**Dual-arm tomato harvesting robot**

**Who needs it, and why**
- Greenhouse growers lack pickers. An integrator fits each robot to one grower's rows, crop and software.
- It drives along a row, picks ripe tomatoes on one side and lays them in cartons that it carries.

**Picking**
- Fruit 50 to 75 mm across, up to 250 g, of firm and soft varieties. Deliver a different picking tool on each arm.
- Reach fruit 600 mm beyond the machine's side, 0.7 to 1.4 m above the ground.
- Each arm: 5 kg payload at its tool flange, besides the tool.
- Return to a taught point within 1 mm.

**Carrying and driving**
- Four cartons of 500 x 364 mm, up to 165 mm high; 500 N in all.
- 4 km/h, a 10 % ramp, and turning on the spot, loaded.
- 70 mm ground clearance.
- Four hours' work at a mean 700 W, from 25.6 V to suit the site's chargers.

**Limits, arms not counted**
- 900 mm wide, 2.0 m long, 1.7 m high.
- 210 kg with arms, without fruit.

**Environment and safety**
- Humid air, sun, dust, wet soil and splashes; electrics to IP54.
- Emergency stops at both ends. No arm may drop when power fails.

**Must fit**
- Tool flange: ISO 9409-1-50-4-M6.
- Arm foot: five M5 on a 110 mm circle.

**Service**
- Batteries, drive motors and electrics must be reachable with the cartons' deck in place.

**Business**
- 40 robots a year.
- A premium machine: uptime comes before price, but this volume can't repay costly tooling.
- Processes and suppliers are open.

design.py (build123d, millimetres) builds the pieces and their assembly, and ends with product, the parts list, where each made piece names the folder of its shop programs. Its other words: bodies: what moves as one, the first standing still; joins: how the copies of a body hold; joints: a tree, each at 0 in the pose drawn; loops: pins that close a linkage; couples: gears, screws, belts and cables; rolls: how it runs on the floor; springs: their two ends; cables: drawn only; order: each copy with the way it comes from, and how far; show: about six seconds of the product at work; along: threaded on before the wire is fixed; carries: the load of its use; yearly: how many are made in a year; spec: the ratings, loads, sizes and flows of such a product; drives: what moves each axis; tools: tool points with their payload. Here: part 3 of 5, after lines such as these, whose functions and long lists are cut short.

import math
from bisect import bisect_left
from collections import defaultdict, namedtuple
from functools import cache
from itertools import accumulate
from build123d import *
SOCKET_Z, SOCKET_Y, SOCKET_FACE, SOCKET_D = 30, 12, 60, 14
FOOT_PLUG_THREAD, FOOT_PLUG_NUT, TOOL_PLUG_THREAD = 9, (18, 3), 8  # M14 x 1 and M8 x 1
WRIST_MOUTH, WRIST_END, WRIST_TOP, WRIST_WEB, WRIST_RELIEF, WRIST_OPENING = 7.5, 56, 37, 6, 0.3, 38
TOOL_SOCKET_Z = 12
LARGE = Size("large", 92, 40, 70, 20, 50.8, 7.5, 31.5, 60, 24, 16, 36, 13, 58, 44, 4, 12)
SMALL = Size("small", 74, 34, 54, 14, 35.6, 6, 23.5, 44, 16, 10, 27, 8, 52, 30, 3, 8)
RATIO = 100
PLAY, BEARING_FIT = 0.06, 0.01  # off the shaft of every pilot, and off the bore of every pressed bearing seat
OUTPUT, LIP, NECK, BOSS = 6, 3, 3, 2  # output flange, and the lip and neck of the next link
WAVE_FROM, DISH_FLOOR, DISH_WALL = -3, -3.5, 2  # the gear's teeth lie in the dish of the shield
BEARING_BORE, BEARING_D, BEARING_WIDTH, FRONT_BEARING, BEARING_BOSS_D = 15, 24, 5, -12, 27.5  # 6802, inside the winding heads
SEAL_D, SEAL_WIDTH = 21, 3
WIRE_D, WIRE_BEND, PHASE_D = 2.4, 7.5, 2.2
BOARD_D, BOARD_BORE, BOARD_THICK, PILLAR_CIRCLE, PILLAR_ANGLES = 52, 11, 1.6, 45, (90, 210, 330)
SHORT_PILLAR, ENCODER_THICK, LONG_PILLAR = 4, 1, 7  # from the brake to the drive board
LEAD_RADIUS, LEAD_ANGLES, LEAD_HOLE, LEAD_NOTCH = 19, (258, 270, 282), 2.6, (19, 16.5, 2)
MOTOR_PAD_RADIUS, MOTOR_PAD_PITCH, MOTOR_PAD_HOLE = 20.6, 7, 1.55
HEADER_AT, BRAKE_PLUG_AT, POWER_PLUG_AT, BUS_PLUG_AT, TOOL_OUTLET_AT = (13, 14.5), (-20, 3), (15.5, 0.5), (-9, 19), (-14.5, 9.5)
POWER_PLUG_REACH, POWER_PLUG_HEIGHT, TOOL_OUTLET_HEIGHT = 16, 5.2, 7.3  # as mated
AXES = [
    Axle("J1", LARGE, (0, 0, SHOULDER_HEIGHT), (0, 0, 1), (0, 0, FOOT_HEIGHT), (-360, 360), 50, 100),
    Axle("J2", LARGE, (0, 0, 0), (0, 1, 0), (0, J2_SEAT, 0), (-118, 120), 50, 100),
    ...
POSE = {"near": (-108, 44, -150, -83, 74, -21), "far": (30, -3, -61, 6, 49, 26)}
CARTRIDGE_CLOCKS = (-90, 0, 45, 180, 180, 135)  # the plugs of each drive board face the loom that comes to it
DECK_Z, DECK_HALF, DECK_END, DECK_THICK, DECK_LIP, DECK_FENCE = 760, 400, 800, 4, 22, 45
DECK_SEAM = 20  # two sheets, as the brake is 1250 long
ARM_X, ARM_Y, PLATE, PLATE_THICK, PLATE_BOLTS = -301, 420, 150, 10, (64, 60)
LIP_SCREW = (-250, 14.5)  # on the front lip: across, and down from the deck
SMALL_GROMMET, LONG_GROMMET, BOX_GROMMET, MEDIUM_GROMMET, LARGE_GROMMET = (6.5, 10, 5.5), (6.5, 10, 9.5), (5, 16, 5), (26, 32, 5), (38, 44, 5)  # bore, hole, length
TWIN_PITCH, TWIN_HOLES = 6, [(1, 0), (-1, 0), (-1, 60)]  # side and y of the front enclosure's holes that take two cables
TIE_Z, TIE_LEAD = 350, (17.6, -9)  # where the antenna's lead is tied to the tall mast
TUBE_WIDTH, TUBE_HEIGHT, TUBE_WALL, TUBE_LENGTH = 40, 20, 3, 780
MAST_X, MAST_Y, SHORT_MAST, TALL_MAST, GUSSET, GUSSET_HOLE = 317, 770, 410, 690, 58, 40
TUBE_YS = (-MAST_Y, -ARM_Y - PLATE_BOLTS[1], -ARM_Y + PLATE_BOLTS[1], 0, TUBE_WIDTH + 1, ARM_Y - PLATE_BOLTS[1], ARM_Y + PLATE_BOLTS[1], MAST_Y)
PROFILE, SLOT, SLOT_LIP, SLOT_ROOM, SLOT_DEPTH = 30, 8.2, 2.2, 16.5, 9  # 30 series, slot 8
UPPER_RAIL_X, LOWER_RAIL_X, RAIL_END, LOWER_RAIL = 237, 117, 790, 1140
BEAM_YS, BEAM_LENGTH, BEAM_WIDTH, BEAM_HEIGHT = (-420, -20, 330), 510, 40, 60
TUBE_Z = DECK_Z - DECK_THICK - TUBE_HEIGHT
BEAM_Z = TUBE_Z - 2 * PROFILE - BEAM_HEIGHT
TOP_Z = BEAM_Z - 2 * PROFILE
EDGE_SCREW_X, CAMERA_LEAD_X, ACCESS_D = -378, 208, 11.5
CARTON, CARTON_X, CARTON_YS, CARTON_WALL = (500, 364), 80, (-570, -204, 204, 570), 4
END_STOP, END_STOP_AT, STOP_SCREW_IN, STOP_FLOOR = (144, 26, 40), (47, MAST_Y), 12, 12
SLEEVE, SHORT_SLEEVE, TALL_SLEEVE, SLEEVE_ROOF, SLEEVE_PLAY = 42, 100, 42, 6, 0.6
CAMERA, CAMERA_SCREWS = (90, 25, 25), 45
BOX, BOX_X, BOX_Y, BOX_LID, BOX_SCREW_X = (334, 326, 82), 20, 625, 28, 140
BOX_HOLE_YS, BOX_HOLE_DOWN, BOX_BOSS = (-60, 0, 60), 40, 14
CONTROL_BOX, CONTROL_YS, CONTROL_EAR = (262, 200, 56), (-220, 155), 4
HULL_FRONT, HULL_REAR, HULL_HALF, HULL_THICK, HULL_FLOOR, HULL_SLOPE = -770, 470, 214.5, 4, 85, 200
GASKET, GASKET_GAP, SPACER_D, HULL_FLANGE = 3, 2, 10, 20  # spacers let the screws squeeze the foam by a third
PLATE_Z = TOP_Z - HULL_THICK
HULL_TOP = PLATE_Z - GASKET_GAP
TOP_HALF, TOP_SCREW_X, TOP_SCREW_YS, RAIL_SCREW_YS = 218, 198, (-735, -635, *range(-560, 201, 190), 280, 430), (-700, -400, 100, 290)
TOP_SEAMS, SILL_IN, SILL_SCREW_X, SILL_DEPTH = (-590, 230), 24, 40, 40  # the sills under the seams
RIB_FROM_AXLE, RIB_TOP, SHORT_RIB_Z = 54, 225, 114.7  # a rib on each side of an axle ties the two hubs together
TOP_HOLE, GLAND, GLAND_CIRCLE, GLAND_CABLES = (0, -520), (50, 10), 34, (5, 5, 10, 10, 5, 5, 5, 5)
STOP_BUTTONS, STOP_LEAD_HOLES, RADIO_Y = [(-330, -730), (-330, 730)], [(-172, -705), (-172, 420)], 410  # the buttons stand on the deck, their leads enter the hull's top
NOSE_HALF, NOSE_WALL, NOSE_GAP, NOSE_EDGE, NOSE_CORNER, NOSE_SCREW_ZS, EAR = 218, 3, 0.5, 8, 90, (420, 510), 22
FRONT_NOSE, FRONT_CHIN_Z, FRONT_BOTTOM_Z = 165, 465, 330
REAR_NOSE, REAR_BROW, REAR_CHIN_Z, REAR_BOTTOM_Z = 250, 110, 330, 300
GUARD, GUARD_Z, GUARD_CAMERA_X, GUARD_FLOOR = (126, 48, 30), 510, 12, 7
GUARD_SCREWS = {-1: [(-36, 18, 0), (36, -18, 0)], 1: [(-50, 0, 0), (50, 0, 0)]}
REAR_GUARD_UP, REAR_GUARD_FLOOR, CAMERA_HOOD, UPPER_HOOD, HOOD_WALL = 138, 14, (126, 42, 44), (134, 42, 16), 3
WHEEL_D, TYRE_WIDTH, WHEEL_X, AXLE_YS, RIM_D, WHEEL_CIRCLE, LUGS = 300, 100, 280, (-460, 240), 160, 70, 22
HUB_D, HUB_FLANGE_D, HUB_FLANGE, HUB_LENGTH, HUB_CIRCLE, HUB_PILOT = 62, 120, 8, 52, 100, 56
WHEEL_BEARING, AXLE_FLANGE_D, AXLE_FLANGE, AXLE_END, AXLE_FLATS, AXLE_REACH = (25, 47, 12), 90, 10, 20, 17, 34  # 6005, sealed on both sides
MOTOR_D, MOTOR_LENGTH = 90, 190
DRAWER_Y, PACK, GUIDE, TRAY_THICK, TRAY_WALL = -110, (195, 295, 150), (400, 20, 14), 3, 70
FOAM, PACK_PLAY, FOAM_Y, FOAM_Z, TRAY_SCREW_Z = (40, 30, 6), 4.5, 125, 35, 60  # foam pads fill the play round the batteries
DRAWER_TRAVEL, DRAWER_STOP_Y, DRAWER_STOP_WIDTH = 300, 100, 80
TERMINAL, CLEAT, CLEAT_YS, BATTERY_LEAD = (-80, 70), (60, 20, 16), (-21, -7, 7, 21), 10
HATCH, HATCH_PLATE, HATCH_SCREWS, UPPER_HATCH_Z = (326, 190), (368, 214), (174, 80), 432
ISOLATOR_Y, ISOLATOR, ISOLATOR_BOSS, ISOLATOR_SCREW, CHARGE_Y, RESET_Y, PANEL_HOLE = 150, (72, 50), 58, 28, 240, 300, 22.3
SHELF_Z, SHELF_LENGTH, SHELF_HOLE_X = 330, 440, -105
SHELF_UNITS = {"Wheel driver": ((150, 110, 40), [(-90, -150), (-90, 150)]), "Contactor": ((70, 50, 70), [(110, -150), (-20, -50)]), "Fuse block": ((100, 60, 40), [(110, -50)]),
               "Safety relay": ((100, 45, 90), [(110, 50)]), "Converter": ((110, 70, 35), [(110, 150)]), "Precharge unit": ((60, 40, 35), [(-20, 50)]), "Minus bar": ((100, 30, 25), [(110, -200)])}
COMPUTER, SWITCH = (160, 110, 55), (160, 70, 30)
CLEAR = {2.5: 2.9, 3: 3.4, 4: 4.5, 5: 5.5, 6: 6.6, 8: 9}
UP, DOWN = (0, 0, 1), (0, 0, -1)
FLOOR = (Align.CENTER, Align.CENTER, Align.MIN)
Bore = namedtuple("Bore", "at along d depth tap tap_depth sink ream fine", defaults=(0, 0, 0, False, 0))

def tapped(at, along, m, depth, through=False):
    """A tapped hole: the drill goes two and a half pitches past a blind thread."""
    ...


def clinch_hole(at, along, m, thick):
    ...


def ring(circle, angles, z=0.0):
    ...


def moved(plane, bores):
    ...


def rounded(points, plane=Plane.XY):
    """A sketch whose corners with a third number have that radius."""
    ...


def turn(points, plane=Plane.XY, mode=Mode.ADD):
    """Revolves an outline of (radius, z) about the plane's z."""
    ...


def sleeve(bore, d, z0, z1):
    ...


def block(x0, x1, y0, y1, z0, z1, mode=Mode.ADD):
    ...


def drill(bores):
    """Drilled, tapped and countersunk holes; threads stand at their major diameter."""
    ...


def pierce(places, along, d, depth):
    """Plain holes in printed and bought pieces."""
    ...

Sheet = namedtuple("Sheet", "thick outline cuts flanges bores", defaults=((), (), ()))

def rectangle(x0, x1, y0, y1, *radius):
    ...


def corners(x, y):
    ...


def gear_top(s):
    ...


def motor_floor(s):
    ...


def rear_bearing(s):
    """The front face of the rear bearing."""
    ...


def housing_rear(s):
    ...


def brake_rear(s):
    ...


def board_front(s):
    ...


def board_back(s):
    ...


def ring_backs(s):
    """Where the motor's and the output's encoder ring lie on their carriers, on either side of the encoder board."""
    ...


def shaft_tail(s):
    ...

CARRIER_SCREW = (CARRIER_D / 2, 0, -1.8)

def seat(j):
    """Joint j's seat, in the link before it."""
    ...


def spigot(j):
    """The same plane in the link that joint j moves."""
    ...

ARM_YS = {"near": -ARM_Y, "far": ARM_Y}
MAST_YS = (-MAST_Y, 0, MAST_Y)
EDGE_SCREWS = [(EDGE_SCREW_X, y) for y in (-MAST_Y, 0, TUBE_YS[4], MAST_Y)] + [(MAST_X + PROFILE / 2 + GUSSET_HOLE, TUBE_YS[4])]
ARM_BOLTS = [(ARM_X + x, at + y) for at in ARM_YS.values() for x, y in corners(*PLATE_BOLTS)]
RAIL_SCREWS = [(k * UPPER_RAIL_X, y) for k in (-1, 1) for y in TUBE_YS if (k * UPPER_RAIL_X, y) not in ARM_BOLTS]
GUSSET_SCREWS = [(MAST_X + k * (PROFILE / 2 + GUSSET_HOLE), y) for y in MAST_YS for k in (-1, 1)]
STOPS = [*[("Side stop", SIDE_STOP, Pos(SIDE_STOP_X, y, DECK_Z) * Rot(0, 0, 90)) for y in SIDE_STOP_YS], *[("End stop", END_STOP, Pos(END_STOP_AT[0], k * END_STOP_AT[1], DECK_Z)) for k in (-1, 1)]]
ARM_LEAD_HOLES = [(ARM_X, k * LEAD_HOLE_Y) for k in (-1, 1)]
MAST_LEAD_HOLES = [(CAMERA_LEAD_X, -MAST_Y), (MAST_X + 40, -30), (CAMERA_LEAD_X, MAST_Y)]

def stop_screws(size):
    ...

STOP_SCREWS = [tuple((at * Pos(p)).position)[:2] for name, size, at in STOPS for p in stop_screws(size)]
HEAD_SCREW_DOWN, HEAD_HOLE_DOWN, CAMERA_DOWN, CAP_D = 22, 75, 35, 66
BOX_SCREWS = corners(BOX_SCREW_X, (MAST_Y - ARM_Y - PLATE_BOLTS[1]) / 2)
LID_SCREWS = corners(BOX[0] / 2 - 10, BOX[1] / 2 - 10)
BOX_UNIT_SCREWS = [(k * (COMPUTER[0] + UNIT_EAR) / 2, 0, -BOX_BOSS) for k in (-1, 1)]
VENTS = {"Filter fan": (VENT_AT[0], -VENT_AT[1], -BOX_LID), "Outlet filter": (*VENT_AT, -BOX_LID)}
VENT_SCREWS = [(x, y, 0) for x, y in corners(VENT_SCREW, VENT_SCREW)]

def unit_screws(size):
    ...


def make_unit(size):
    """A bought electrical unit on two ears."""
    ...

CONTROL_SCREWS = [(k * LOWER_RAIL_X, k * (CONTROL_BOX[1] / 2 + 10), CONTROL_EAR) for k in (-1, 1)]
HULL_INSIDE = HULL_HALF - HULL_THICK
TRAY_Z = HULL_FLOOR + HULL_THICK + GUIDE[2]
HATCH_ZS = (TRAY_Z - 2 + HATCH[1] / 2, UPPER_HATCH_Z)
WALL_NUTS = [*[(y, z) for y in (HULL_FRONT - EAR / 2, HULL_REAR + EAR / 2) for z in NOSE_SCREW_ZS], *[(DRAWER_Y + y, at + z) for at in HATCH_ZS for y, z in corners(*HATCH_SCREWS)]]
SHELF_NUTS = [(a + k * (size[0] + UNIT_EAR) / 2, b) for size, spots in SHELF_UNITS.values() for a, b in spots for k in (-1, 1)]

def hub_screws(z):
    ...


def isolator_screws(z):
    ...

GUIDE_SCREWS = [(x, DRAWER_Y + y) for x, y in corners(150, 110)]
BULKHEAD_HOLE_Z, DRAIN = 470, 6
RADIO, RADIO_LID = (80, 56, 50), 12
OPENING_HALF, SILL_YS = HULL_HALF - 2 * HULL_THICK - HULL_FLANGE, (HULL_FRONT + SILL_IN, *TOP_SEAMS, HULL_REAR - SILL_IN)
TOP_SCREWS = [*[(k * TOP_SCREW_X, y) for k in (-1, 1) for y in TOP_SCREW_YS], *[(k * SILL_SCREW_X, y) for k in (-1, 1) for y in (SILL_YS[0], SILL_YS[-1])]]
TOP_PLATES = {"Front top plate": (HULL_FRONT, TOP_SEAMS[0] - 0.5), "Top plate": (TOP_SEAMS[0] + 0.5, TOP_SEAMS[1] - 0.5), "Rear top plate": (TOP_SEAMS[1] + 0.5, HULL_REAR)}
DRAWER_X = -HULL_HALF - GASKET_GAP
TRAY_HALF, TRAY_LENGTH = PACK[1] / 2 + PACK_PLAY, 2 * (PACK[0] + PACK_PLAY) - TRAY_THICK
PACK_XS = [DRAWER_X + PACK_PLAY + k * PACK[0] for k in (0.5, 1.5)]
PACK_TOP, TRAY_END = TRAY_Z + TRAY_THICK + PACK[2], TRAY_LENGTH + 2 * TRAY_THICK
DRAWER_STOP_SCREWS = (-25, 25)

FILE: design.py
def tray_holes():
    """For the clinch nuts of the straps and of the stops, from outside."""
    t = TRAY_THICK
    return [*[clinch_hole((x - DRAWER_X, k * (TRAY_HALF + t), TRAY_SCREW_Z), (0, -k, 0), 4, t) for k in (-1, 1) for x in PACK_XS],
            *[clinch_hole((TRAY_END, k * DRAWER_STOP_Y + y, TRAY_SCREW_Z), (-1, 0, 0), 4, t) for k in (-1, 1) for y in DRAWER_STOP_SCREWS]]


def tray_sheet():
    t, y = TRAY_THICK, TRAY_HALF - TRAY_THICK
    legs = [(90, TRAY_WALL - 2 * t)]
    return Sheet(t, rectangle(0, TRAY_LENGTH, -y, y), (), [((0, -y), (TRAY_LENGTH, -y), legs), ((TRAY_LENGTH, y), (0, y), legs), ((TRAY_LENGTH, -y), (TRAY_LENGTH, y), legs)], tray_holes())


def drawer_stop_sheet():
    """It runs just under the shelf, so that the open drawer can't tip, and its flange ends the travel at the wall."""
    t, x = TRAY_THICK, DRAWER_STOP_WIDTH / 2
    top, reach = SHELF_Z - 2 - TRAY_Z - 2 * t, TRAY_END - GASKET_GAP - HULL_THICK - DRAWER_TRAVEL - t
    return Sheet(t, rectangle(-x, x, TRAY_SCREW_Z - 20, top), [(y, TRAY_SCREW_Z, CLEAR[4]) for y in DRAWER_STOP_SCREWS], [((x, top), (-x, top), [(-90, reach)])])


def make_foam_pad():
    with BuildPart() as pad:
        Box(*FOAM, align=FLOOR)
    return pad.part


def strap_sheet():
    t, drop = TRAY_THICK, TRAY_THICK + PACK[2] + PACK_PLAY - TRAY_SCREW_Z
    y, legs = TRAY_HALF, [(-90, drop + 10)]
    bores = [*[Bore((0, k * (y + 2 * t), -drop), (0, -k, 0), CLEAR[4], t) for k in (-1, 1)], *[clinch_hole((0, a, t), DOWN, 4, t) for a, b, c in unit_screws(CLEAT)]]
    return Sheet(t, rectangle(-25, 25, -y, y), (), [((-25, -y), (25, -y), legs), ((25, y), (-25, y), legs)], bores)


def make_cleat():
    with BuildPart() as cleat:
        add(make_unit(CLEAT))
        pierce([(x, -CLEAT[1] / 2, CLEAT[2] / 2) for x in CLEAT_YS], (0, 1, 0), BATTERY_LEAD, CLEAT[1])
    return cleat.part


def make_terminal_fuse():
    """Its tab lies on the battery's plus terminal."""
    with BuildPart() as fuse:
        block(-10, 10, -10, 10, 0, 4)
        block(-10, 10, -45, -10, 0, 22)
        pierce([(0, 0, 0)], UP, CLEAR[8], 4)
    return fuse.part


def hatch_sheet(top=(90, 12)):
    """Its two flanges keep it straight on the gasket between the screws."""
    x, y = HATCH_PLATE[0] / 2, HATCH_PLATE[1] / 2
    return Sheet(HULL_THICK, rectangle(-x, x, -y, y), [(*p, CLEAR[5]) for p in corners(*HATCH_SCREWS)], [((-x, -y), (x, -y), [(90, 12)]), ((x, y), (-x, y), [top])])


DRAWER_FRONT = hatch_sheet((120, 22))  # its top flange is a lip to pull it by
HATCH_GASKET = Sheet(GASKET, hatch_sheet().outline, [(0, 0, *HATCH), *[(*p, SPACER_D) for p in corners(*HATCH_SCREWS)]])


def guide_holes():
    return [tapped((x, 0, 0), UP, 5, GUIDE[2], True) for x in (-150, 150)]


def make_guide():
    with BuildPart() as guide:
        Box(*GUIDE, align=FLOOR)
        drill(guide_holes())
    return guide.part


def make_battery():
    with BuildPart() as pack:
        Box(*PACK, align=FLOOR)
        fillet(pack.edges(), 5)
        pierce([(*TERMINAL, PACK[2])], DOWN, 8, 12)
        with Locations((TERMINAL[0], -TERMINAL[1], PACK[2])):  # the minus terminal, under its boot
            Cylinder(10, 20, align=FLOOR)
    return pack.part


NOSE_TOP = HULL_TOP - 1
REAR_SLOPE = math.degrees(math.atan2(REAR_NOSE - REAR_BROW, NOSE_TOP - 8 - REAR_CHIN_Z))


def nose_cuts(end):
    """The facets of a nose, as a point and the way out; its rim is y = 0, and it points to -y."""
    top = ((0, 0, NOSE_TOP), (0, -0.06, 1))
    if end < 0:
        return [top, ((0, 0, FRONT_BOTTOM_Z), (0, FRONT_BOTTOM_Z - FRONT_CHIN_Z, -FRONT_NOSE))]
    return [top, ((0, -REAR_NOSE, REAR_CHIN_Z), Vector(0, -1, 0).rotate(Axis.X, -REAR_SLOPE)), ((0, 0, REAR_BOTTOM_Z), (0, -0.1, -1)),
            *[((k * NOSE_HALF, -REAR_BROW, NOSE_TOP - 8), (k, -0.85, 0.14)) for k in (-1, 1)]]


@cache
def nose_body(end, wall=0.0):
    """The cover's body, running on past its rim; with a wall, the room inside."""
    length, half, lean = (FRONT_NOSE if end < 0 else REAR_NOSE + 20) - NOSE_EDGE, NOSE_HALF - NOSE_EDGE, 0.02
    corner = (NOSE_CORNER - NOSE_EDGE,) if end < 0 else ()
    with BuildPart() as nose:
        extrude(rounded([(-half - 20 * lean, 20), (-half + length * lean, -length, *corner), (half - length * lean, -length, *corner), (half + 20 * lean, 20)]), TOP_Z + 50)
        for at, out in nose_cuts(end):
            split(bisect_by=Plane(Vector(at) - Vector(out).normalized() * NOSE_EDGE, z_dir=out), keep=Keep.BOTTOM)
        offset(amount=NOSE_EDGE - wall, kind=Kind.ARC)
    return nose.part


def guard_plane(end):
    """Where the camera guard sits on a nose, with z outward."""
    if end < 0:
        return Plane((0, -FRONT_NOSE, GUARD_Z), (1, 0, 0), (0, -1, 0))
    up = Vector(0, 0, 1).rotate(Axis.X, -REAR_SLOPE)
    return Plane(Vector(0, -REAR_NOSE, REAR_CHIN_Z) + up * REAR_GUARD_UP, (1, 0, 0), Vector(0, -1, 0).rotate(Axis.X, -REAR_SLOPE))


def nose_holes(end):
    guard = [Bore((GUARD_CAMERA_X, 0, 0), DOWN, BOX_GROMMET[1], NOSE_WALL + 1), *[Bore(p, DOWN, CLEAR[3], NOSE_WALL + 1) for p in GUARD_SCREWS[end]]]
    return moved(guard_plane(end), guard) + [Bore((k * NOSE_HALF, -EAR / 2, z), (-k, 0, 0), 6.6, NOSE_WALL + 2) for k in (-1, 1) for z in NOSE_SCREW_ZS]


def make_nose(end):
    with BuildPart() as nose:
        add(nose_body(end))
        add(nose_body(end, NOSE_WALL), mode=Mode.SUBTRACT)
        split(bisect_by=Plane.XZ.offset(NOSE_GAP))
        drill(nose_holes(end))
    return nose.part


LEVEL = Plane.XY.rotated((REAR_SLOPE, 0, 0))  # in the rear guard, whose foot lies on the nose's slope


def camera_seat(end):
    """In its guard. Both cameras look level."""
    return Pos(GUARD_CAMERA_X, 0, GUARD_FLOOR) if end < 0 else LEVEL.location * Pos(GUARD_CAMERA_X, 0, REAR_GUARD_FLOOR)


def make_guard(end):
    """The front guard has a stepped bracket under it. The rear one is a wedge with two hoods, the lower one for the camera."""
    length, width, depth = GUARD if end < 0 else CAMERA_HOOD
    floor = Plane(camera_seat(end))
    with BuildPart() as guard:
        if end < 0:
            with BuildSketch():
                SlotOverall(length, width)
            extrude(amount=depth)
            chamfer(guard.faces().sort_by(Axis.Z)[-1].edges(), 3)
            steps = [(-width / 2 + 2, 0), (-width / 2 + 2, 14), (-50, 14), (-50, 6), (-90, 6), (-90, -10), (-63, -10), (-49, 0)]
            extrude(rounded(steps, Plane.YZ), 34, both=True)
        else:
            x, low, high = UPPER_HOOD[0] / 2, width / 2 - HOOD_WALL, width / 2 - HOOD_WALL + UPPER_HOOD[1]
            with BuildSketch(LEVEL.offset(depth)):
                SlotOverall(length, width)
            extrude(amount=-100)
            extrude(rounded(rectangle(-x, x, low, high, 16), LEVEL.offset(UPPER_HOOD[2])), -100)
            split(bisect_by=Plane.XY)
            with BuildSketch(LEVEL.offset(depth)):
                SlotOverall(length - 2 * HOOD_WALL, width - 2 * HOOD_WALL - 1)
            extrude(amount=REAR_GUARD_FLOOR + 4 - depth, mode=Mode.SUBTRACT)
            extrude(rounded(rectangle(HOOD_WALL - x, x - HOOD_WALL, low + HOOD_WALL + 1, high - HOOD_WALL, 13), LEVEL.offset(UPPER_HOOD[2])), -24, mode=Mode.SUBTRACT)
            extrude(rounded(rectangle(-53, 53, low + 18, high - 8, 2), LEVEL), -20, mode=Mode.SUBTRACT)
        with BuildSketch(floor):
            SlotOverall(CAMERA[0] + 1, CAMERA[1] + 1)
        extrude(amount=depth, mode=Mode.SUBTRACT)
        for d, z in ((CLEAR[3], 0), (6.4, -3)):
            pierce([floor.from_local_coords((k * CAMERA_SCREWS / 2, 0, z)) for k in (-1, 1)], -floor.z_dir, d, depth)
        pierce([floor.origin], -floor.z_dir, BOX_GROMMET[1], depth)
        pierce(GUARD_SCREWS[end], UP, 2.3, 12)
    return guard.part


# The wheel drives, along their axis from the outside of the hull
BEARING_ZS = (2, HUB_LENGTH - WHEEL_BEARING[2])
WHEEL_FACE = WHEEL_X - HULL_HALF


def hub_profile():
    seat_, inner, outer = (WHEEL_BEARING[1] - 1.5 * BEARING_FIT) / 2, BEARING_ZS[0] + WHEEL_BEARING[2], BEARING_ZS[1]
    return [(seat_, -3, 0.5), (HUB_PILOT / 2, -3, 0.5), (HUB_PILOT / 2, 0), (HUB_FLANGE_D / 2, 0), (HUB_FLANGE_D / 2, HUB_FLANGE, 0.8), (HUB_D / 2, HUB_FLANGE), (HUB_D / 2, HUB_LENGTH, 0.8),
            (seat_, HUB_LENGTH, 0.5), (seat_, outer), (seat_ - 2.5, outer), (seat_ - 2.5, inner), (seat_, inner)]


def hub_holes():
    return [Bore(p, DOWN, CLEAR[6], HUB_FLANGE) for p in hub_screws(HUB_FLANGE)]


def axle_profile():
    r, back, groove = WHEEL_BEARING[0] / 2 + 0.005, WHEEL_FACE - AXLE_FLANGE, BEARING_ZS[0] - 0.05
    return [(0, -AXLE_REACH), (AXLE_END / 2, -AXLE_REACH, 0.8), (AXLE_END / 2, -3), (r, -3, 0.5), (r, groove - 1.3), (11.95, groove - 1.3), (11.95, groove), (r, groove), (r, HUB_LENGTH),
            (15, HUB_LENGTH), (15, back), (AXLE_FLANGE_D / 2, back), (AXLE_FLANGE_D / 2, WHEEL_FACE, 0.8), (20, WHEEL_FACE), (20, WHEEL_FACE + 4, 0.8), (0, WHEEL_FACE + 4)]


def wheel_bolts(z):
    return ring(WHEEL_CIRCLE, range(45, 360, 90), z)


def axle_holes():
    return [tapped(p, DOWN, 8, AXLE_FLANGE, True) for p in wheel_bolts(WHEEL_FACE)]


FLATS_FROM = -8


def make_axle():
    with BuildPart() as axle:
        turn(axle_profile())
        for k in (-1, 1):
            block(k * AXLE_FLATS / 2, k * AXLE_END, -AXLE_END, AXLE_END, -AXLE_REACH, FLATS_FROM, Mode.SUBTRACT)
        drill(axle_holes())
    return axle.part


def make_circlip():
    """DIN 471, for a 25 shaft."""
    with BuildPart() as clip:
        with BuildSketch():
            with Locations((0, -0.6)):
                Circle(14.35)
            with Locations((-3.2, 13.9), (3.2, 13.9)):
                Circle(2.3)
                Circle(1, mode=Mode.SUBTRACT)
            Circle(11.95, mode=Mode.SUBTRACT)
            with Locations((0, 14)):
                Rectangle(2, 8, mode=Mode.SUBTRACT)
        extrude(amount=1.2)
    return clip.part


def make_wheel_motor():
    with BuildPart() as motor:
        face = -HULL_THICK
        extrude(rounded(rectangle(-MOTOR_D / 2, MOTOR_D / 2, -MOTOR_D / 2, MOTOR_D / 2, 8), Plane.XY.offset(face)), -70)
        turn([(0, face - 70), (40, face - 70), (40, face - MOTOR_LENGTH, 3), (0, face - MOTOR_LENGTH)])
        pierce([(0, 0, face)], DOWN, 28, AXLE_REACH)
        turn(sleeve(0, 35.06, -AXLE_REACH - 6, FLATS_FROM - 0.95), mode=Mode.SUBTRACT)
        pierce(hub_screws(face), DOWN, 6, 14)
    return motor.part


def make_wheel_motor_output():
    with BuildPart() as output:
        turn(sleeve(0, 35, -AXLE_REACH - 5.95, FLATS_FROM - 1))
        with BuildSketch(Plane.XY.offset(FLATS_FROM)):
            Circle(AXLE_END / 2 + 0.03)
            Rectangle(AXLE_FLATS + 0.06, AXLE_END + 1, mode=Mode.INTERSECT)
        extrude(amount=-AXLE_REACH - FLATS_FROM - 1, mode=Mode.SUBTRACT)
    return output.part


def make_rim():
    r, w = RIM_D / 2, TYRE_WIDTH / 2 - 12
    half = [(r - 2.5, 4), (r - 2.5, w + 2.5), (r + 9, w + 2.5), (r + 9, w), (r, w)]
    with BuildPart() as rim:
        turn([(20.2, 0), (r - 2.5, 0), *[(a, -b) for a, b in half[1:]], *half[::-1], (20.2, 4)])
        pierce(wheel_bolts(0), UP, CLEAR[8], 4)
    return rim.part

def make_tyre():
    r, w, bead, deep = WHEEL_D / 2, TYRE_WIDTH / 2, TYRE_WIDTH / 2 - 12, 9
    half = [(RIM_D / 2, bead), (RIM_D / 2 + 10, bead), (RIM_D / 2 + 20, w - 2, 12), (r - deep, w - 2, 18)]
    with BuildPart() as tyre:
        revolve(rounded(half + [(p[0], -p[1], *p[2:]) for p in half[::-1]], Plane.XZ), Axis.Z)
        middle = [(r - deep - 2, -13), (r - 0.4, -13), (r - 0.4, 13), (r - deep - 2, 13)]
        shoulder = [(r - deep - 2, 18), (r - 0.4, 18), (r - 3, w - 12), (r - 13, w), (r - 28, w), (r - 28, w - 8)]
        lugs = [extrude(rounded([(a, k * b) for a, b in outline], Plane.XZ), 11, both=True, mode=Mode.PRIVATE).rotate(Axis.Z, turned * 180 / LUGS)
                for outline, k, turned in ((middle, 1, 0), (shoulder, 1, 1), (shoulder, -1, 1))]
        with PolarLocations(0, LUGS):
            add(lugs)
    return tyre.part


# ---------------------------------------------------------------- the copies: where each stands, what it moves with, and when it goes in
places, bodies = defaultdict(list), {"frame": []}
joins, joints, couples, loops, springs, drives, cables, tools, wheels = [], [], [], [], [], [], [], [], []


def put(name, body, *spots):
    """Adds copies of a piece, and gives their names."""
    first = len(places[name])
    places[name] += spots
    copies = [f"{name}-{first + k + 1}" for k in range(len(spots))]
    bodies.setdefault(body, []).extend(copies)
    return copies


def point(frame, p=(0, 0, 0)):
    return [round(v, 4) for v in (frame * Pos(p)).position]


def way(frame, v):
    return [round(c, 6) for c in ((frame * Pos(v)).position - frame.position).normalized()]


def facing(p, direction):
    return Plane(p, z_dir=direction).location


def step(copies, direction=UP, travel=60, frame=Location()):
    return {"put": copies, "from": way(frame, direction), "travel": travel}


def group(name, steps, direction=UP, travel=60, frame=Location()):
    return [{"group": name, "steps": steps}, step(["@" + name], direction, travel, frame)]


def screws(name, body, points, out=UP, frame=Location(), travel=50):
    """The step that drives screws whose heads bear at these points."""
    return step(put(name, body, *[frame * facing(p, out) for p in points]), out, travel, frame)


def join(how, first, *others):
    joins.extend([a, b, how] for a in first for other in others for b in other)


def grommet(size, body, into, at, out=UP, frame=Location()):
    """The step that presses a grommet into a hole."""
    copy = put(size + " grommet", body, frame * facing(at, out))
    join("press", into, copy)
    return step(copy, out, 12, frame)


def clinch(m, into, points, out, frame=Location()):
    """The step that presses clinch nuts into a sheet, from the side out."""
    nuts = screws(f"Clinch nut M{m}", "frame", points, out, frame, 10)
    join("press", into, nuts["put"])
    return nuts


def hinge(name, on, moves, frame, axis=UP, limits=None, at=(0, 0, 0)):
    joints.append({"name": name, "type": "hinge", "on": on, "moves": moves, "at": point(frame, at), "axis": way(frame, axis), **({"range": [round(v, 2) for v in limits]} if limits else {})})


def run(body, frame, *points):
    """Points of a cable in a frame; a point may be followed by the cable's direction there."""
    return [[body, point(frame, p[:3]), *([way(frame, p[3:])] if len(p) > 3 else [])] for p in points]


def cable(d, *runs, finish="black rubber"):
    cables.append({"d": d, "finish": finish, "through": [p for r in runs for p in r]})


def lead(d, *points, finish="black rubber"):
    cable(d, run("frame", Location(), *points), finish=finish)


# ---------------------------------------------------------------- carrier
def build_drive(name, at):
    """One wheel's hub, axle and gear motor; gives the steps for the drive and for the wheel."""
    hub, axle = put("Wheel hub", "frame", at), put("Axle", name, at)
    outer, inner = (put(f"Wheel bearing {ring_}", body, *[at * Pos(0, 0, z) for z in BEARING_ZS]) for ring_, body in (("outer ring", "frame"), ("inner ring", name)))
    motor, output = put("Wheel gear motor", "frame", at), put("Wheel gear motor output", name, at)
    rim, tyre = put("Rim", name, at * Pos(0, 0, WHEEL_FACE)), put("Tyre", name, at * Pos(0, 0, WHEEL_FACE))
    join("press", hub, outer)
    clip = put("Circlip", name, at * Pos(0, 0, BEARING_ZS[0] - 1.3))
    join("press", axle, inner)
    join("snap", clip, axle)
    hinge(name, "frame", name, Pos(at.position), (1, 0, 0))
    drives.append({"joint": name, "by": motor + output, "rated": 40, "peak": 80, "speed": 530, "brake": True})
    wheels.append([name, tyre[0]])
    unit = [{"put": hub}, step([outer[0], inner[0]], DOWN, 30, at), step([outer[1], inner[1]], UP, 30, at), step(axle, UP, 100, at), step(clip, DOWN, 50, at)]
    drive = [*group(name + " hub", unit, UP, 60, at), {"put": motor + output, "path": [[round(36 * c, 3) for c in way(at, DOWN)], [0, 0, 280], [0, 60, 0], [0, 0, 220]]},
             screws("Hub screw", "frame", hub_screws(HUB_FLANGE), UP, at, 80)]
    return drive, [step(rim + tyre, UP, 120, at), screws("Wheel bolt, locking patch", name, wheel_bolts(WHEEL_FACE + 4), UP, at, 70)]


def camera_steps(at, floor=3):
    camera = put("Depth camera", "frame", at) + put("Camera window", "frame", at)
    return [step(camera, UP, 40, at), screws("Camera screw", "frame", [(k * CAMERA_SCREWS / 2, 0, -floor) for k in (-1, 1)], DOWN, at, 60)]


def unit_steps(name, size, at, screw="Unit screw, locking patch"):
    return [step(put(name, "frame", at), UP, 250, at), screws(screw, "frame", unit_screws(size), UP, at, 100)]


def slot_nuts(spots, travel):
    """Slot nuts slide in along their y, one by one."""
    return [step(put("Slot nut", "frame", at), (0, 1, 0), travel, at) for at in spots]


def rail_place(x, y, z):
    return Pos(x, y, z) * Rot(-90, 0, 0)


def on_wall(side, y, z):
    """A place on the outside of the left (-1) or right (1) wall, with y up and z outward."""
    return Plane((side * HULL_HALF, y, z), (0, side, 0), (side, 0, 0)).location


def build_wall(side, name):
    wall = put(name, "frame", Plane((-HULL_HALF if side < 0 else HULL_INSIDE, 0, 0), (0, 1, 0), (1, 0, 0)).location)
    nuts = [clinch(5, wall, [(side * HULL_INSIDE, y, z) for y, z in WALL_NUTS], (-side, 0, 0)), clinch(5, wall, [(side * TOP_SCREW_X, y, HULL_TOP - HULL_THICK) for y in TOP_SCREW_YS], DOWN)]
    return wall, group(name.lower(), [{"put": wall}, *nuts], (side, 0, 0))


def lay_gasket(name, at, on, holes):
    """The steps that stick a gasket on the painted hull and set the spacers into it."""
    gasket = put(name, "frame", at)
    join("glue", gasket, on)  # the foam's own adhesive
    return [step(gasket, UP, 20, at), step(put("Gasket spacer", "frame", *[at * Pos(p) for p in holes]), UP, 20, at)]


def hatch_screws(at):
    return screws("Hatch screw, locking patch", "frame", [(x, y, HULL_THICK) for x, y in corners(*HATCH_SCREWS)], UP, at)


def on_gasket(side, z):
    return on_wall(side, DRAWER_Y, z) * Pos(0, 0, GASKET_GAP)


def build_drawer():
    """The drawer is screwed shut, and is drawn out only to change a battery, so it is listed as no joint"""
    at, front_at, back = Pos(DRAWER_X, DRAWER_Y, TRAY_Z), on_gasket(-1, HATCH_ZS[0]), DRAWER_X + TRAY_END
    tray, front = put("Battery tray", "frame", at), put("Drawer front", "frame", front_at)
    join("weld", tray, front)  # TIG
    steps = [{"put": tray}, *[clinch(4, tray, [Vector(b.at) + Vector(b.along) * b.depth for b in tray_holes() if b.along == out], out, at) for out in ((0, 1, 0), (0, -1, 0), (-1, 0, 0))], step(front, (-1, 0, 0))]
    walls = [*[(tray, (x, DRAWER_Y - k * TRAY_HALF), (0, k, 0)) for x in PACK_XS for k in (-1, 1)], (tray, (back - TRAY_THICK, DRAWER_Y), (-1, 0, 0)), (front, (DRAWER_X, DRAWER_Y), (1, 0, 0))]
    for wall, spot, out in walls:
        pad = put("Foam pad", "frame", Plane((*spot, TRAY_Z + FOAM_Z), Vector(UP).cross(Vector(out)), out).location)
        join("glue", wall, pad)  # the pads' own adhesive
        steps.append(step(pad, out, 10))
    for x in PACK_XS:
        battery, pads = put("Battery", "frame", Pos(x, DRAWER_Y, TRAY_Z + TRAY_THICK)), put("Foam pad", "frame", *[Pos(x, DRAWER_Y + k * FOAM_Y, PACK_TOP) for k in (-1, 1)])
        strap_at, plus = Pos(x, DRAWER_Y, PACK_TOP + PACK_PLAY), Pos(x + TERMINAL[0], DRAWER_Y + TERMINAL[1], PACK_TOP)
        strap = put("Battery strap", "frame", strap_at)
        join("glue", strap, pads)  # laid with their adhesive side up
        steps += [step(battery, UP, 200), step(put("Terminal fuse", "frame", plus)), screws("Terminal bolt", "frame", [(0, 0, 4)], UP, plus), step(pads, UP, 10),
                  *group(strap[0].lower(), [{"put": strap}, clinch(4, strap, [(0, a, 0) for a, b, c in unit_screws(CLEAT)], DOWN, strap_at)], UP, 140),
                  *unit_steps("Cable cleat", CLEAT, strap_at * Pos(0, 0, TRAY_THICK) * Rot(0, 0, 90), "Tray screw, locking patch"),
                  *[screws("Tray screw, locking patch", "frame", [(x, DRAWER_Y + k * (TRAY_HALF + 2 * TRAY_THICK), TRAY_Z + TRAY_SCREW_Z)], (0, k, 0)) for k in (-1, 1)]]
    steps = [*group("battery drawer", steps, (-1, 0, 0), 450), hatch_screws(front_at)]
    for k in (-1, 1):
        stop_at = Plane((back, DRAWER_Y + k * DRAWER_STOP_Y, TRAY_Z), (0, 1, 0), (1, 0, 0)).location
        steps += [{"put": put("Drawer stop", "frame", stop_at), "path": [[4, 0, 0], [0, 0, -39], [160, 0, 0]]},
                  screws("Tray screw, locking patch", "frame", [(y, TRAY_SCREW_Z, TRAY_THICK) for y in DRAWER_STOP_SCREWS], UP, stop_at)]
    return steps


def build_panel():
    """Isolator, charge socket and reset button in the right wall."""
    at = on_wall(1, ISOLATOR_Y, UPPER_HATCH_Z)
    isolator = put("Isolator", "frame", at) + put("Isolator knob", "isolator", at)
    hinge("isolator", "frame", "isolator", at, UP, (-90, 0))
    joints[-1]["holds_by"] = isolator
    steps = [{"put": isolator, "path": [[-60, 0, 0], [0, 0, 200]]}, screws("Hull screw, locking patch", "frame", isolator_screws(0), UP, at)]
    for name, y in (("Charge socket", CHARGE_Y), ("Reset button", RESET_Y)):
        at = on_wall(1, y, UPPER_HATCH_Z)
        steps += [step(put(name, "frame", at), UP, 50, at), {"put": put("Ring nut", "frame", at * Pos(0, 0, -HULL_THICK - 5)), "path": [[-40, 0, 0], [0, 60, 0], [0, 0, 200]]}]
    return steps


def build_cross_members(walls, belly):
    """The ribs beside the axles and the sills under the top plates; gives their steps, and the sills."""
    steps, sills = [], []
    for y in (axle_y + k * RIB_FROM_AXLE for axle_y in AXLE_YS for k in (-1, 1)):
        rib = put("Short rib" if y > AXLE_YS[1] else "Rib", "frame", Plane.XZ.offset(-y - HULL_THICK / 2).location)
        join("weld", rib, walls, belly)  # TIG
        steps.append(step(rib, (1, 0, 0), 450))
    for y in SILL_YS:
        at = Pos(0, y, HULL_TOP) * Rot(0, 0, 0 if y == SILL_YS[-1] else 180)
        sill = put("Sill", "frame", at * Plane.XZ.offset(-2 * HULL_THICK - HULL_FLANGE / 2).location)
        join("weld", sill, walls, [] if y in TOP_SEAMS else belly)  # TIG
        nuts = [] if y in TOP_SEAMS else [clinch(5, sill, [(k * SILL_SCREW_X, 0, -HULL_THICK) for k in (-1, 1)], DOWN, at)]
        steps += group(sill[0].lower(), [{"put": sill}, *nuts], (1, 0, 0), 450) if nuts else [step(sill, (1, 0, 0), 450)]
        sills += sill
    return steps, sills


def build_carrier():
    belly, shelf_at = put("Belly", "frame", Pos(0, 0, HULL_FLOOR)), Pos(0, DRAWER_Y, SHELF_Z)
    (left, left_steps), (right, right_steps), shelf = build_wall(-1, "Left wall"), build_wall(1, "Right wall"), put("Shelf", "frame", shelf_at)
    join("weld", left + right, belly, shelf)  # TIG
    across, sills = build_cross_members(left + right, belly)
    steps = [{"put": belly}, *left_steps, *across, *group("shelf", [{"put": shelf}, clinch(4, shelf, [(*p, 0) for p in SHELF_NUTS], DOWN, shelf_at)], (1, 0, 0), 450), *right_steps]
    steps += [grommet("Large", "frame", shelf, (SHELF_HOLE_X, 0, 3), UP, shelf_at),
              *[grommet("Box", "frame", belly, (0, y - k * 2, BULKHEAD_HOLE_Z), (0, k, 0)) for y, k in ((HULL_FRONT, -1), (HULL_REAR, 1))],
              *[s for k, wall in ((-1, left), (1, right)) for z in HATCH_ZS for s in lay_gasket("Hatch gasket", on_wall(k, DRAWER_Y, z), wall, corners(*HATCH_SCREWS))]]
    floor = HULL_FLOOR + HULL_THICK
    guides = put("Drawer guide", "frame", *[Pos(0, y, floor) for x, y in GUIDE_SCREWS[:2]])
    steps += [{"put": guides, "path": [[0, 0, 20], [-450, 0, 0]]}, screws("Guide screw", "frame", [(x, y, HULL_FLOOR) for x, y in GUIDE_SCREWS], DOWN)]
    later = []
    for y, end in zip(AXLE_YS, ("front", "rear")):
        for k, side in ((-1, "left"), (1, "right")):
            drive, wheel = build_drive(f"{end} {side} wheel", on_wall(k, y, WHEEL_D / 2))
            steps, later = steps + drive, later + wheel
    for name, (size, spots) in SHELF_UNITS.items():
        steps += [s for x, y in spots for s in unit_steps(name, size, shelf_at * Pos(x, y, 3))]
    steps += build_drawer() + build_panel()

    front, top, rear = (put(name, "frame", Pos(0, 0, PLATE_Z)) for name in TOP_PLATES)
    rails_ = put("Lower rail", "frame", *[rail_place(k * LOWER_RAIL_X, -RAIL_END, TOP_Z + PROFILE) for k in (-1, 1)])
    under = [(k * LOWER_RAIL_X, y, PLATE_Z) for k in (-1, 1) for y in RAIL_SCREW_YS]
    lid = [{"put": front + top + rear}, clinch(4, rear, [(x, RADIO_Y, PLATE_Z) for x, y, z in unit_screws(RADIO)], DOWN), grommet("Top", "frame", top, (*TOP_HOLE, TOP_Z)), step(rails_),
           *slot_nuts([Pos(x, y, TOP_Z) * Rot(0, 180, 0) for x, y, z in under], 1300), screws("Rail screw, locking patch", "frame", under, DOWN)]
    lid += [grommet("Box", "frame", plate, (*spot, TOP_Z)) for plate, spot in zip((front, rear), STOP_LEAD_HOLES)]
    lid += unit_steps("Radio", RADIO, Pos(0, RADIO_Y, TOP_Z))
    steps += [*lay_gasket("Top gasket", Pos(0, 0, HULL_TOP), left + right + sills, TOP_SCREWS), *group("top plate", lid, UP, 80),
              screws("Hatch screw, locking patch", "frame", [(*p, TOP_Z) for p in TOP_SCREWS])]

    for end, name, at in ((-1, "Front", Pos(0, HULL_FRONT, 0)), (1, "Rear", Pos(0, HULL_REAR, 0) * Rot(0, 0, 180))):
        face = at * guard_plane(end).location
        guard = [{"put": put(name + " guard", "frame", face)}, *camera_steps(face * camera_seat(end))]
        nose = [{"put": put(name + " nose", "frame", at)}, *group(name.lower() + " guard", guard, UP, 40, face),
                screws("Guard screw", "frame", [(x, y, -NOSE_WALL) for x, y, z in GUARD_SCREWS[end]], DOWN, face, 20)]
        steps += [*group(name.lower() + " nose", nose, (0, -1, 0), 60, at),
                  *[screws("Hull screw, locking patch", "frame", [(k * (NOSE_HALF - 0.2), -EAR / 2, z) for z in NOSE_SCREW_ZS], (k, 0, 0), at) for k in (-1, 1)]]
    return steps + later


def close_hatches():
    """After the deck is on and wired."""
    hatches = [on_gasket(1, HATCH_ZS[0]), *[on_gasket(k, UPPER_HATCH_Z) for k in (-1, 1)]]
    return [s for at in hatches for s in (step(put("Hatch plate", "frame", at), UP, 20, at), hatch_screws(at))]


# ---------------------------------------------------------------- deck
def build_mast(y):
    tall = y == 0
    length = TALL_MAST if tall else SHORT_MAST
    foot, top = Pos(MAST_X, y, DECK_Z), Pos(MAST_X, y, DECK_Z + length)
    steps = [{"put": put("Tall mast" if tall else "Short mast", "frame", foot)}]
    for k in (-1, 1):
        side = foot * Rot(0, 0, 90 - 90 * k) * Pos(PROFILE / 2, 0, 0)
        steps += [*slot_nuts([side * Plane((0, 0, GUSSET_HOLE), (0, -1, 0), (1, 0, 0)).location], 60), step(put("Gusset", "frame", side), (1, 0, 0), 30, side),
                  screws("Rail screw, locking patch", "frame", [(5, 0, GUSSET_HOLE)], (1, 0, 0), side)]
    steps += slot_nuts([top * Plane((0, -PROFILE / 2, -HEAD_SCREW_DOWN), (1, 0, 0), (0, -1, 0)).location], 40)
    if tall:
        head, antenna = put("Antenna head", "frame", top), put("Antenna", "frame", top * Pos(0, 0, SLEEVE_ROOF))
        tie = put("Cable tie", "frame", foot * Pos(0, 0, TIE_Z))
        join("glue", head, antenna)  # the antenna's own adhesive pad
        join("tie", tie, steps[0]["put"])
        steps += [{"put": tie, "in_place": "tied"}, step(head), step(antenna)]
    else:
        camera = top * Plane((-SLEEVE / 2, 0, -CAMERA_DOWN), UP, (-1, 0, 0)).location
        steps += group(f"camera head {y}", [{"put": put("Camera head", "frame", top)}, *camera_steps(camera)], UP, 120)
    steps += [screws("Rail screw, locking patch", "frame", [(0, 2 - SLEEVE / 2, -HEAD_SCREW_DOWN)], (0, -1, 0), top)]
    return [*group(f"mast {y}", steps), screws("Deck screw, locking patch", "frame", [(x, b, DECK_Z + 5) for x, b in GUSSET_SCREWS if b == y])]


def deck_under(y):
    return ["Front deck-1" if y < DECK_SEAM else "Rear deck-1"]


def build_deck():
    rail_top = TOP_Z + 2 * PROFILE
    feet = [(k * LOWER_RAIL_X, y) for k in (-1, 1) for y in BEAM_YS]
    ears = [(x, at + y) for at in CONTROL_YS for x, y, z in CONTROL_SCREWS]
    steps = [*slot_nuts([Pos(x, y, rail_top) for x, y in sorted(feet + ears, key=lambda p: p[1])], 1300),
             step(put("Cross beam", "frame", *[Pos(0, y, BEAM_Z) for y in BEAM_YS])), screws("Beam screw, locking patch", "frame", [(x, y, BEAM_Z + TUBE_WALL) for x, y in feet], travel=90),
             step(put("Arm control box", "frame", *[Pos(0, y, rail_top) for y in CONTROL_YS]), UP, 100), screws("Rail screw, locking patch", "frame", [(x, y, rail_top + CONTROL_EAR) for x, y in ears], travel=90)]
    heads = [(k * UPPER_RAIL_X, y) for k in (-1, 1) for y in BEAM_YS]
    steps += [step(put("Upper rail", "frame", *[rail_place(k * UPPER_RAIL_X, -RAIL_END, TUBE_Z - PROFILE) for k in (-1, 1)])),
              *slot_nuts([Pos(x, y, BEAM_Z + BEAM_HEIGHT) * Rot(0, 180, 0) for x, y in heads], 1600), screws("Beam screw, locking patch", "frame", [(x, y, BEAM_Z + BEAM_HEIGHT - TUBE_WALL) for x, y in heads], DOWN, travel=90),
              *slot_nuts([Pos(k * UPPER_RAIL_X, y, TUBE_Z) for k in (-1, 1) for y in TUBE_YS], 1600)]
    tubes, outer_bolts = put("Cross tube", "frame", *[Pos(0, y, TUBE_Z) for y in TUBE_YS]), [p for p in ARM_BOLTS if p[0] != -UPPER_RAIL_X]
    inner_bolts, under = [p for p in ARM_BOLTS if p not in outer_bolts], [(BOX_X + x, k * BOX_Y + y) for k in (-1, 1) for x, y in BOX_SCREWS]
    steps += [step(tubes), step(put("Tube spacer", "frame", *[Pos(x, y, TUBE_Z + TUBE_WALL) for x, y in inner_bolts]))]
    for points, z, out in ((EDGE_SCREWS + GUSSET_SCREWS + outer_bolts, TUBE_Z + TUBE_HEIGHT, UP), (under, TUBE_Z, DOWN)):
        steps.append(screws("Rivet nut", "frame", [(x, y, z) for x, y in points], out, travel=20))
        joins.extend([nut, tubes[TUBE_YS.index(y)], "stake"] for nut, (x, y) in zip(steps[-1]["put"], points))  # upset with a rivet nut tool
    boxes = []
    for k, name, size in ((-1, "Computer", COMPUTER), (1, "Network switch", SWITCH)):
        at = Pos(BOX_X, k * BOX_Y, TUBE_Z)
        box = [{"put": put("Enclosure", "frame", at)}, *unit_steps(name, size, at * Pos(0, 0, BOX_UNIT_SCREWS[0][2]) * Rot(180, 0, 0), "Box screw")]
        box += [grommet("Twin" if k < 0 and (j, y) in TWIN_HOLES else "Box", "frame", box[0]["put"], (j * BOX[0] / 2, y, -BOX_HOLE_DOWN), (j, 0, 0), at) for j in (-1, 1) for y in BOX_HOLE_YS]
        lid_at = at * Pos(0, 0, -BOX[2])
        if k < 0:
            vents = [s for vent, p in VENTS.items() for s in (step(put(vent, "frame", lid_at * Pos(p)), DOWN, 40), screws("Fan screw", "frame", VENT_SCREWS, UP, lid_at * Pos(p) * Pos(0, 0, 3)))]
            lid = group("vented lid", [{"put": put("Vented lid", "frame", lid_at)}, *vents], (0, k, 0), 350)
        else:
            lid = [step(put("Enclosure lid", "frame", lid_at), (0, k, 0), 350)]
        boxes += [*group(f"{name.lower()} box", box, (0, k, 0), 350), {"put": put("Deck screw, locking patch", "frame", *[at * facing((x, y, -4), DOWN) for x, y in BOX_SCREWS]), "path": [[0, 0, -100], [0, k * 400, 0]]},
                  *lid, screws("Lid screw", "frame", [(x, y, -BOX[2] - 8) for x, y in LID_SCREWS], DOWN, at, 40)]
    steps += [screws("Beam screw, locking patch", "frame", [(x, y, TUBE_Z + TUBE_WALL) for x, y in RAIL_SCREWS]), *boxes,
              *[grommet("Box", "frame", [tubes[k]], (CAMERA_LEAD_X, TUBE_YS[k], TUBE_Z), DOWN) for k in (0, -1)]]
    for name in ("Front deck", "Rear deck"):
        deck = put(name, "frame", Pos(0, 0, DECK_Z - DECK_THICK))
        nuts = [clinch(5, deck, [(x, y, DECK_Z - DECK_THICK) for x, y in STOP_SCREWS if deck_under(y) == deck], DOWN)]
        if name == "Front deck":
            nuts.append(clinch(5, deck, [(LIP_SCREW[0], DECK_THICK - DECK_END, DECK_Z - LIP_SCREW[1])], (0, 1, 0)))
        buttons = []
        for x, y in [p for p in STOP_BUTTONS if deck_under(p[1]) == deck]:  # the mushrooms' stroke of 4 is no joint
            button = put("Stop button", "frame", Pos(x, y, DECK_Z)) + put("Stop button mushroom", "frame", Pos(x, y, DECK_Z))
            nut = put("Ring nut", "frame", Pos(x, y, DECK_Z - DECK_THICK - 5))
            buttons += [step(button, UP, 70), step(nut, DOWN, 60)]
        steps += group(name.lower(), [{"put": deck}, *nuts, *buttons])
    steps += [screws("Deck screw, locking patch", "frame", [(x, y, DECK_Z) for x, y in EDGE_SCREWS]), screws("Lip screw", "frame", [(LIP_SCREW[0], -DECK_END, DECK_Z - LIP_SCREW[1])], (0, -1, 0)),
              *[grommet(size, "frame", deck_under(y), (x, y, DECK_Z)) for size, holes in (("Medium", ARM_LEAD_HOLES), ("Box", MAST_LEAD_HOLES)) for x, y in holes],
              step(put("Arm plate", "frame", *[Pos(ARM_X, y, DECK_Z) for y in ARM_YS.values()])),
              *[screws(name, "frame", [(x, y, DECK_Z + PLATE_THICK) for x, y in points]) for name, points in (("Long plate screw", inner_bolts), ("Short plate screw", outer_bolts))]]
    for name, size, at in STOPS:
        steps += [step(put(name, "frame", at)), screws("Stop screw", "frame", [(x, y, STOP_FLOOR) for x, y, z in stop_screws(size)], UP, at)]
    return steps + [s for y in MAST_YS for s in build_mast(y)]


FRUIT_D = 76
FRUIT = {0: [(-150, 130), (-70, 135), (10, 130), (90, 135), (170, 125), (-110, 55), (-25, 50), (55, 55), (135, 50), (-150, -25), (-65, -30), (95, -30)],
         1: [(-30, 130), (50, 135), (-110, 125)], 2: [(-120, 130), (-40, 135), (40, 130), (120, 135), (-75, 55)]}


def load_cartons():
    steps = []
    for k, y in reversed(list(enumerate(CARTON_YS))):
        carton = put("Carton" if k in FRUIT else "Tall carton", "frame", Pos(CARTON_X, y, DECK_Z))
        join("rests", carton, deck_under(y))
        fruit = [c for n, (a, b) in enumerate(FRUIT.get(k, ())) for c in put("Green tomato" if n % 4 == 3 else "Tomato", "frame", Pos(CARTON_X + a, y + b, DECK_Z + CARTON_WALL + FRUIT_D / 2))]
        join("rests", fruit, carton)
        steps += [step(carton, UP, 60), step(fruit, UP, 140)] if fruit else [{"put": carton, "path": [[0, 0, 5], [0, -350, 0], [0, 0, 60], [600, 0, 0]]}]
    return steps


# ---------------------------------------------------------------- arms
# Every screw of the arms, hubs and arm plates that runs in metal goes in with medium thread locker.
LINKS = ("Foot", "Shoulder", "Upper arm", "Elbow", "Forearm", "Wrist", "Tool head")
# the loom's way through each link, from the tube of the joint before it to the rim of the next drive board
LOOM = [
    [],
    [(0, -6, -85), (0, -36, -56)],
    [(0, 84, 8), (0, 91, 40), (0, 88, 95), (0, 60, 114), (0, 10, 122), (0, -12, 170), (10, -42, 222)],
    [(4, 60, -5), (30, 72, -39), (60, 66, -78), (73, 44, -84)],
    [(0, -14, 134), (0, -42, 122), (0, -55, 95), (0, -60, 60)],
    [(12, 42, 2), (36, 32, 11)],
]
# its three loose wires: colour, place in a cable tube, place side by side
WIRES = [("red plastic", (-1.3, -0.8), -2.5), ("blue plastic", (0, 1.5), 0), ("black plastic", (1.3, -0.8), 2.5)]
SPLICE, FOOT_SPLICE = 38, 29  # from the joint's axis
COIL_D, COIL_TOP, COIL_PITCH, COIL_TURNS = 28, 18, 3, 2  # the tool lead's coil in the tool head


def link_frames(arm):
    frames = [Pos(ARM_X, ARM_YS[arm], DECK_Z + PLATE_THICK)]
    for axle, angle in zip(AXES, POSE[arm]):
        frames.append(frames[-1] * Location(axle.offset, axle.axis, angle))
    return frames


def build_cartridge(name, s, at, out, fixed, moving):
    """Motor, gear, brake, encoders and boards of one joint, built on the bench. at is its seat, out the same frame turned with the output.

    Both bearings are pressed onto the shaft on the bench. The rear one locates the rotor and takes the gear's thrust, with retaining compound on both its rings.
    The wave generator is pressed on while it lies open, with the shaft's tail on the anvil. With the set screw of the output ring's carrier
    slackened between the boards, the gear and its tube draw off to the front."""
    rotor_body = name + " rotor"
    part = lambda piece, body, place=at: put(f"{s.name.capitalize()} {piece}", body, place)
    front, back = (lambda copies, travel=50: step(copies, UP, travel, at)), (lambda copies, travel=40: step(copies, DOWN, travel, at))
    housing, shield, stator = part("motor housing", fixed), part("gear shield", fixed), part("stator", fixed)
    shaft, rotor, wave = part("rotor shaft", rotor_body), part("rotor", rotor_body), part("wave generator", rotor_body)
    flexspline, inner, tube = part("flexspline", moving, out), part("inner race", moving, out), part("cable tube", moving, out)
    gear = part("circular spline", fixed) + part("outer race", fixed) + flexspline + inner
    seats = [at * Pos(0, 0, z) for z in (rear_bearing(s) - BEARING_WIDTH, FRONT_BEARING)]
    outer_rings, inner_rings = put("Motor bearing outer ring", fixed, *seats), put("Motor bearing inner ring", rotor_body, *seats)
    seal, bush = put("Shaft seal", fixed, at * Pos(0, 0, DISH_FLOOR - SEAL_WIDTH)), put("Tube bush", rotor_body, at * Pos(0, 0, shaft_tail(s)))
    washer = put("Wave washer", fixed, seats[1] * Pos(0, 0, BEARING_WIDTH))
    kind, brake_at = "Small" if s is SMALL else "Large", at * Pos(0, 0, housing_rear(s))
    brake, disc, hub = put(kind + " brake", fixed, brake_at), put(kind + " brake disc", rotor_body, brake_at), put("Brake hub", rotor_body, brake_at)
    motor_at, output_at = at * Pos(0, 0, ring_backs(s)[0]), out * Pos(0, 0, ring_backs(s)[1])
    motor_carrier, motor_ring = put("Motor ring carrier", rotor_body, motor_at), put("Encoder ring", rotor_body, motor_at * Rot(180, 0, 0))
    carrier_at = at * Pos(0, 0, ring_backs(s)[1])
    output_carrier, output_ring = put("Output ring carrier", moving, carrier_at), put("Encoder ring", moving, output_at)
    short, long = (put(piece, fixed, *[at * Pos(p) for p in ring(PILLAR_CIRCLE, PILLAR_ANGLES, z)]) for piece, z in (("Short pillar", brake_rear(s) - SHORT_PILLAR), ("Pillar", board_front(s))))
    encoder, board = (put(piece, fixed, at * Pos(0, 0, z) * Rot(0, 180, 0)) for piece, z in (("Encoder board", brake_rear(s) - SHORT_PILLAR), ("Drive board", board_front(s))))
    for how, a, b in (("glue", housing, stator + outer_rings[:1]), ("glue", shaft, rotor + motor_carrier), ("press", shield, seal),
                      ("press", shaft, inner_rings + wave + hub + bush), ("press", tube, flexspline), ("glue", motor_carrier, motor_ring), ("glue", output_carrier, output_ring)):
        join(how, a, b)
    hinge(rotor_body, fixed, rotor_body, at)
    couples.append({"follows": rotor_body, "drive": name, "ratio": -RATIO, "between": wave + flexspline, "unit": True})
    for k, (x, y, z) in zip((-1, 0, 1), ring(2 * LEAD_RADIUS, LEAD_ANGLES, motor_floor(s) + 0.5)):
        cable(PHASE_D, run(fixed, at, (x, y, z, *DOWN), (x, y, brake_rear(s), *DOWN), (k * MOTOR_PAD_PITCH, -MOTOR_PAD_RADIUS, board_front(s), *DOWN)), finish="red plastic")
    x, y = -BRAKE_PLUG_AT[0], BRAKE_PLUG_AT[1]
    for side in (-0.5, 0.5):
        cable(0.8, run(fixed, at, (x + side, y + 8, brake_rear(s), *DOWN), (x + side, y + 2.5, brake_rear(s) - 2.6, 0, -1, 0)), finish="red plastic")
    on_shaft = [{"put": shaft}, back(rotor, 70), back(bush), back([outer_rings[0], inner_rings[0]]), front([outer_rings[1], inner_rings[1]])]
    steps = [{"put": housing}, front(stator), *group(rotor_body, on_shaft, UP, 70, at), front(washer), front(shield, 30), front(seal), front(wave), back(hub),
             *group(name + " gear", [{"put": gear}, back(tube)], UP, 100, at), back(brake + disc),
             *group(name + " motor ring", [{"put": motor_carrier}, back(motor_ring)], DOWN, 40, at), back(short), back(encoder),
             *group(name + " output ring", [{"put": output_carrier}, front(output_ring)], DOWN, 40, at), screws("Carrier screw", moving, [CARRIER_SCREW], (1, 0, 0), carrier_at, 30),
             back(long), back(board), screws(kind + " board screw", fixed, ring(PILLAR_CIRCLE, PILLAR_ANGLES, board_back(s)), DOWN, at, 40)]
    return group(name, steps, UP, 90, at), stator + rotor


def splice_at(j):
    """From the back of joint j's drive board."""
    return Pos(0, SPLICE if j else FOOT_SPLICE, 1 - WIRE_BEND)

def wire_arm(frames, names):
    """The loom, from the foot's sockets through the joints, with a tap to each drive board; and the tool lead."""
    inward = (-1, 0, 0)
    looms = [run("frame", frames[0], (SOCKET_FACE - FOOT_PLUG_THREAD, y, SOCKET_Z, *inward), (LARGE.d / 2 - 2, y, SOCKET_Z, *inward)) for y in (SOCKET_Y - 2.5, -SOCKET_Y, SOCKET_Y + 2.5)]
    for j, axle in enumerate(AXES):
        s, fixed, moving, out = axle.size, names[j], names[j + 1], frames[j + 1] * spigot(j).location
        back = frames[j] * seat(j).location * Rot(0, 0, CARTRIDGE_CLOCKS[j]) * Pos(0, 0, board_back(s))
        mouth = gear_top(s) + OUTPUT + (WRIST_WEB if axle.name == "J5" else BOSS)
        for k, (finish, (x, y), side) in enumerate(WIRES):
            splice = run(fixed, back * splice_at(j), (-side, 0, 0, 0, -1, 0))
            plug = (-POWER_PLUG_AT[0] - side, POWER_PLUG_AT[1] + POWER_PLUG_REACH, -POWER_PLUG_HEIGHT / 2) if side else (-BUS_PLUG_AT[0], BUS_PLUG_AT[1] + 3, -2.2)
            slack = [] if j else [(plug[0] / 2, FOOT_SPLICE - 4, -3 * WIRE_BEND, 0, 1, 0)]
            cable(WIRE_D, looms[k], splice, run(fixed, back, *slack, (*plug, 0, -1, 0)), finish=finish)
            if axle is not AXES[-1]:
                looms[k] = [*splice, *run(fixed, back, (-side, WIRE_BEND - y, -WIRE_BEND, 0, -1, 0), (-x, -y, 0, *UP)), *run(moving, out, (x, y, mouth, *UP)),
                            *run(moving, frames[j + 1], *[(a + side * (j != 4), b, c + side * (j == 4)) for a, b, c in LOOM[j + 1]])]
    x, y = -TOOL_OUTLET_AT[0], TOOL_OUTLET_AT[1]
    coil = [ring(COIL_D, [45 * k], COIL_TOP - COIL_PITCH * k / 8)[0] for k in range(2, 8 * COIL_TURNS + 1)]
    cable(WIRE_D, run(fixed, back, (x, y, -TOOL_OUTLET_HEIGHT + 3, *DOWN), (x / 2, y / 2, -TOOL_OUTLET_HEIGHT - WIRE_BEND), (0, 0, -TOOL_OUTLET_HEIGHT + 3, *UP)), run(moving, out, (0, 0, mouth, *UP)),
          run(moving, frames[6], (WIRE_BEND, 0, COIL_TOP, 1, 0, 0), (2 * WIRE_BEND, WIRE_BEND, COIL_TOP, 0, 1, 0), *coil, *[(0, SMALL.d / 2 - reach, TOOL_SOCKET_Z, 0, 1, 0) for reach in (16, TOOL_PLUG_THREAD)]))
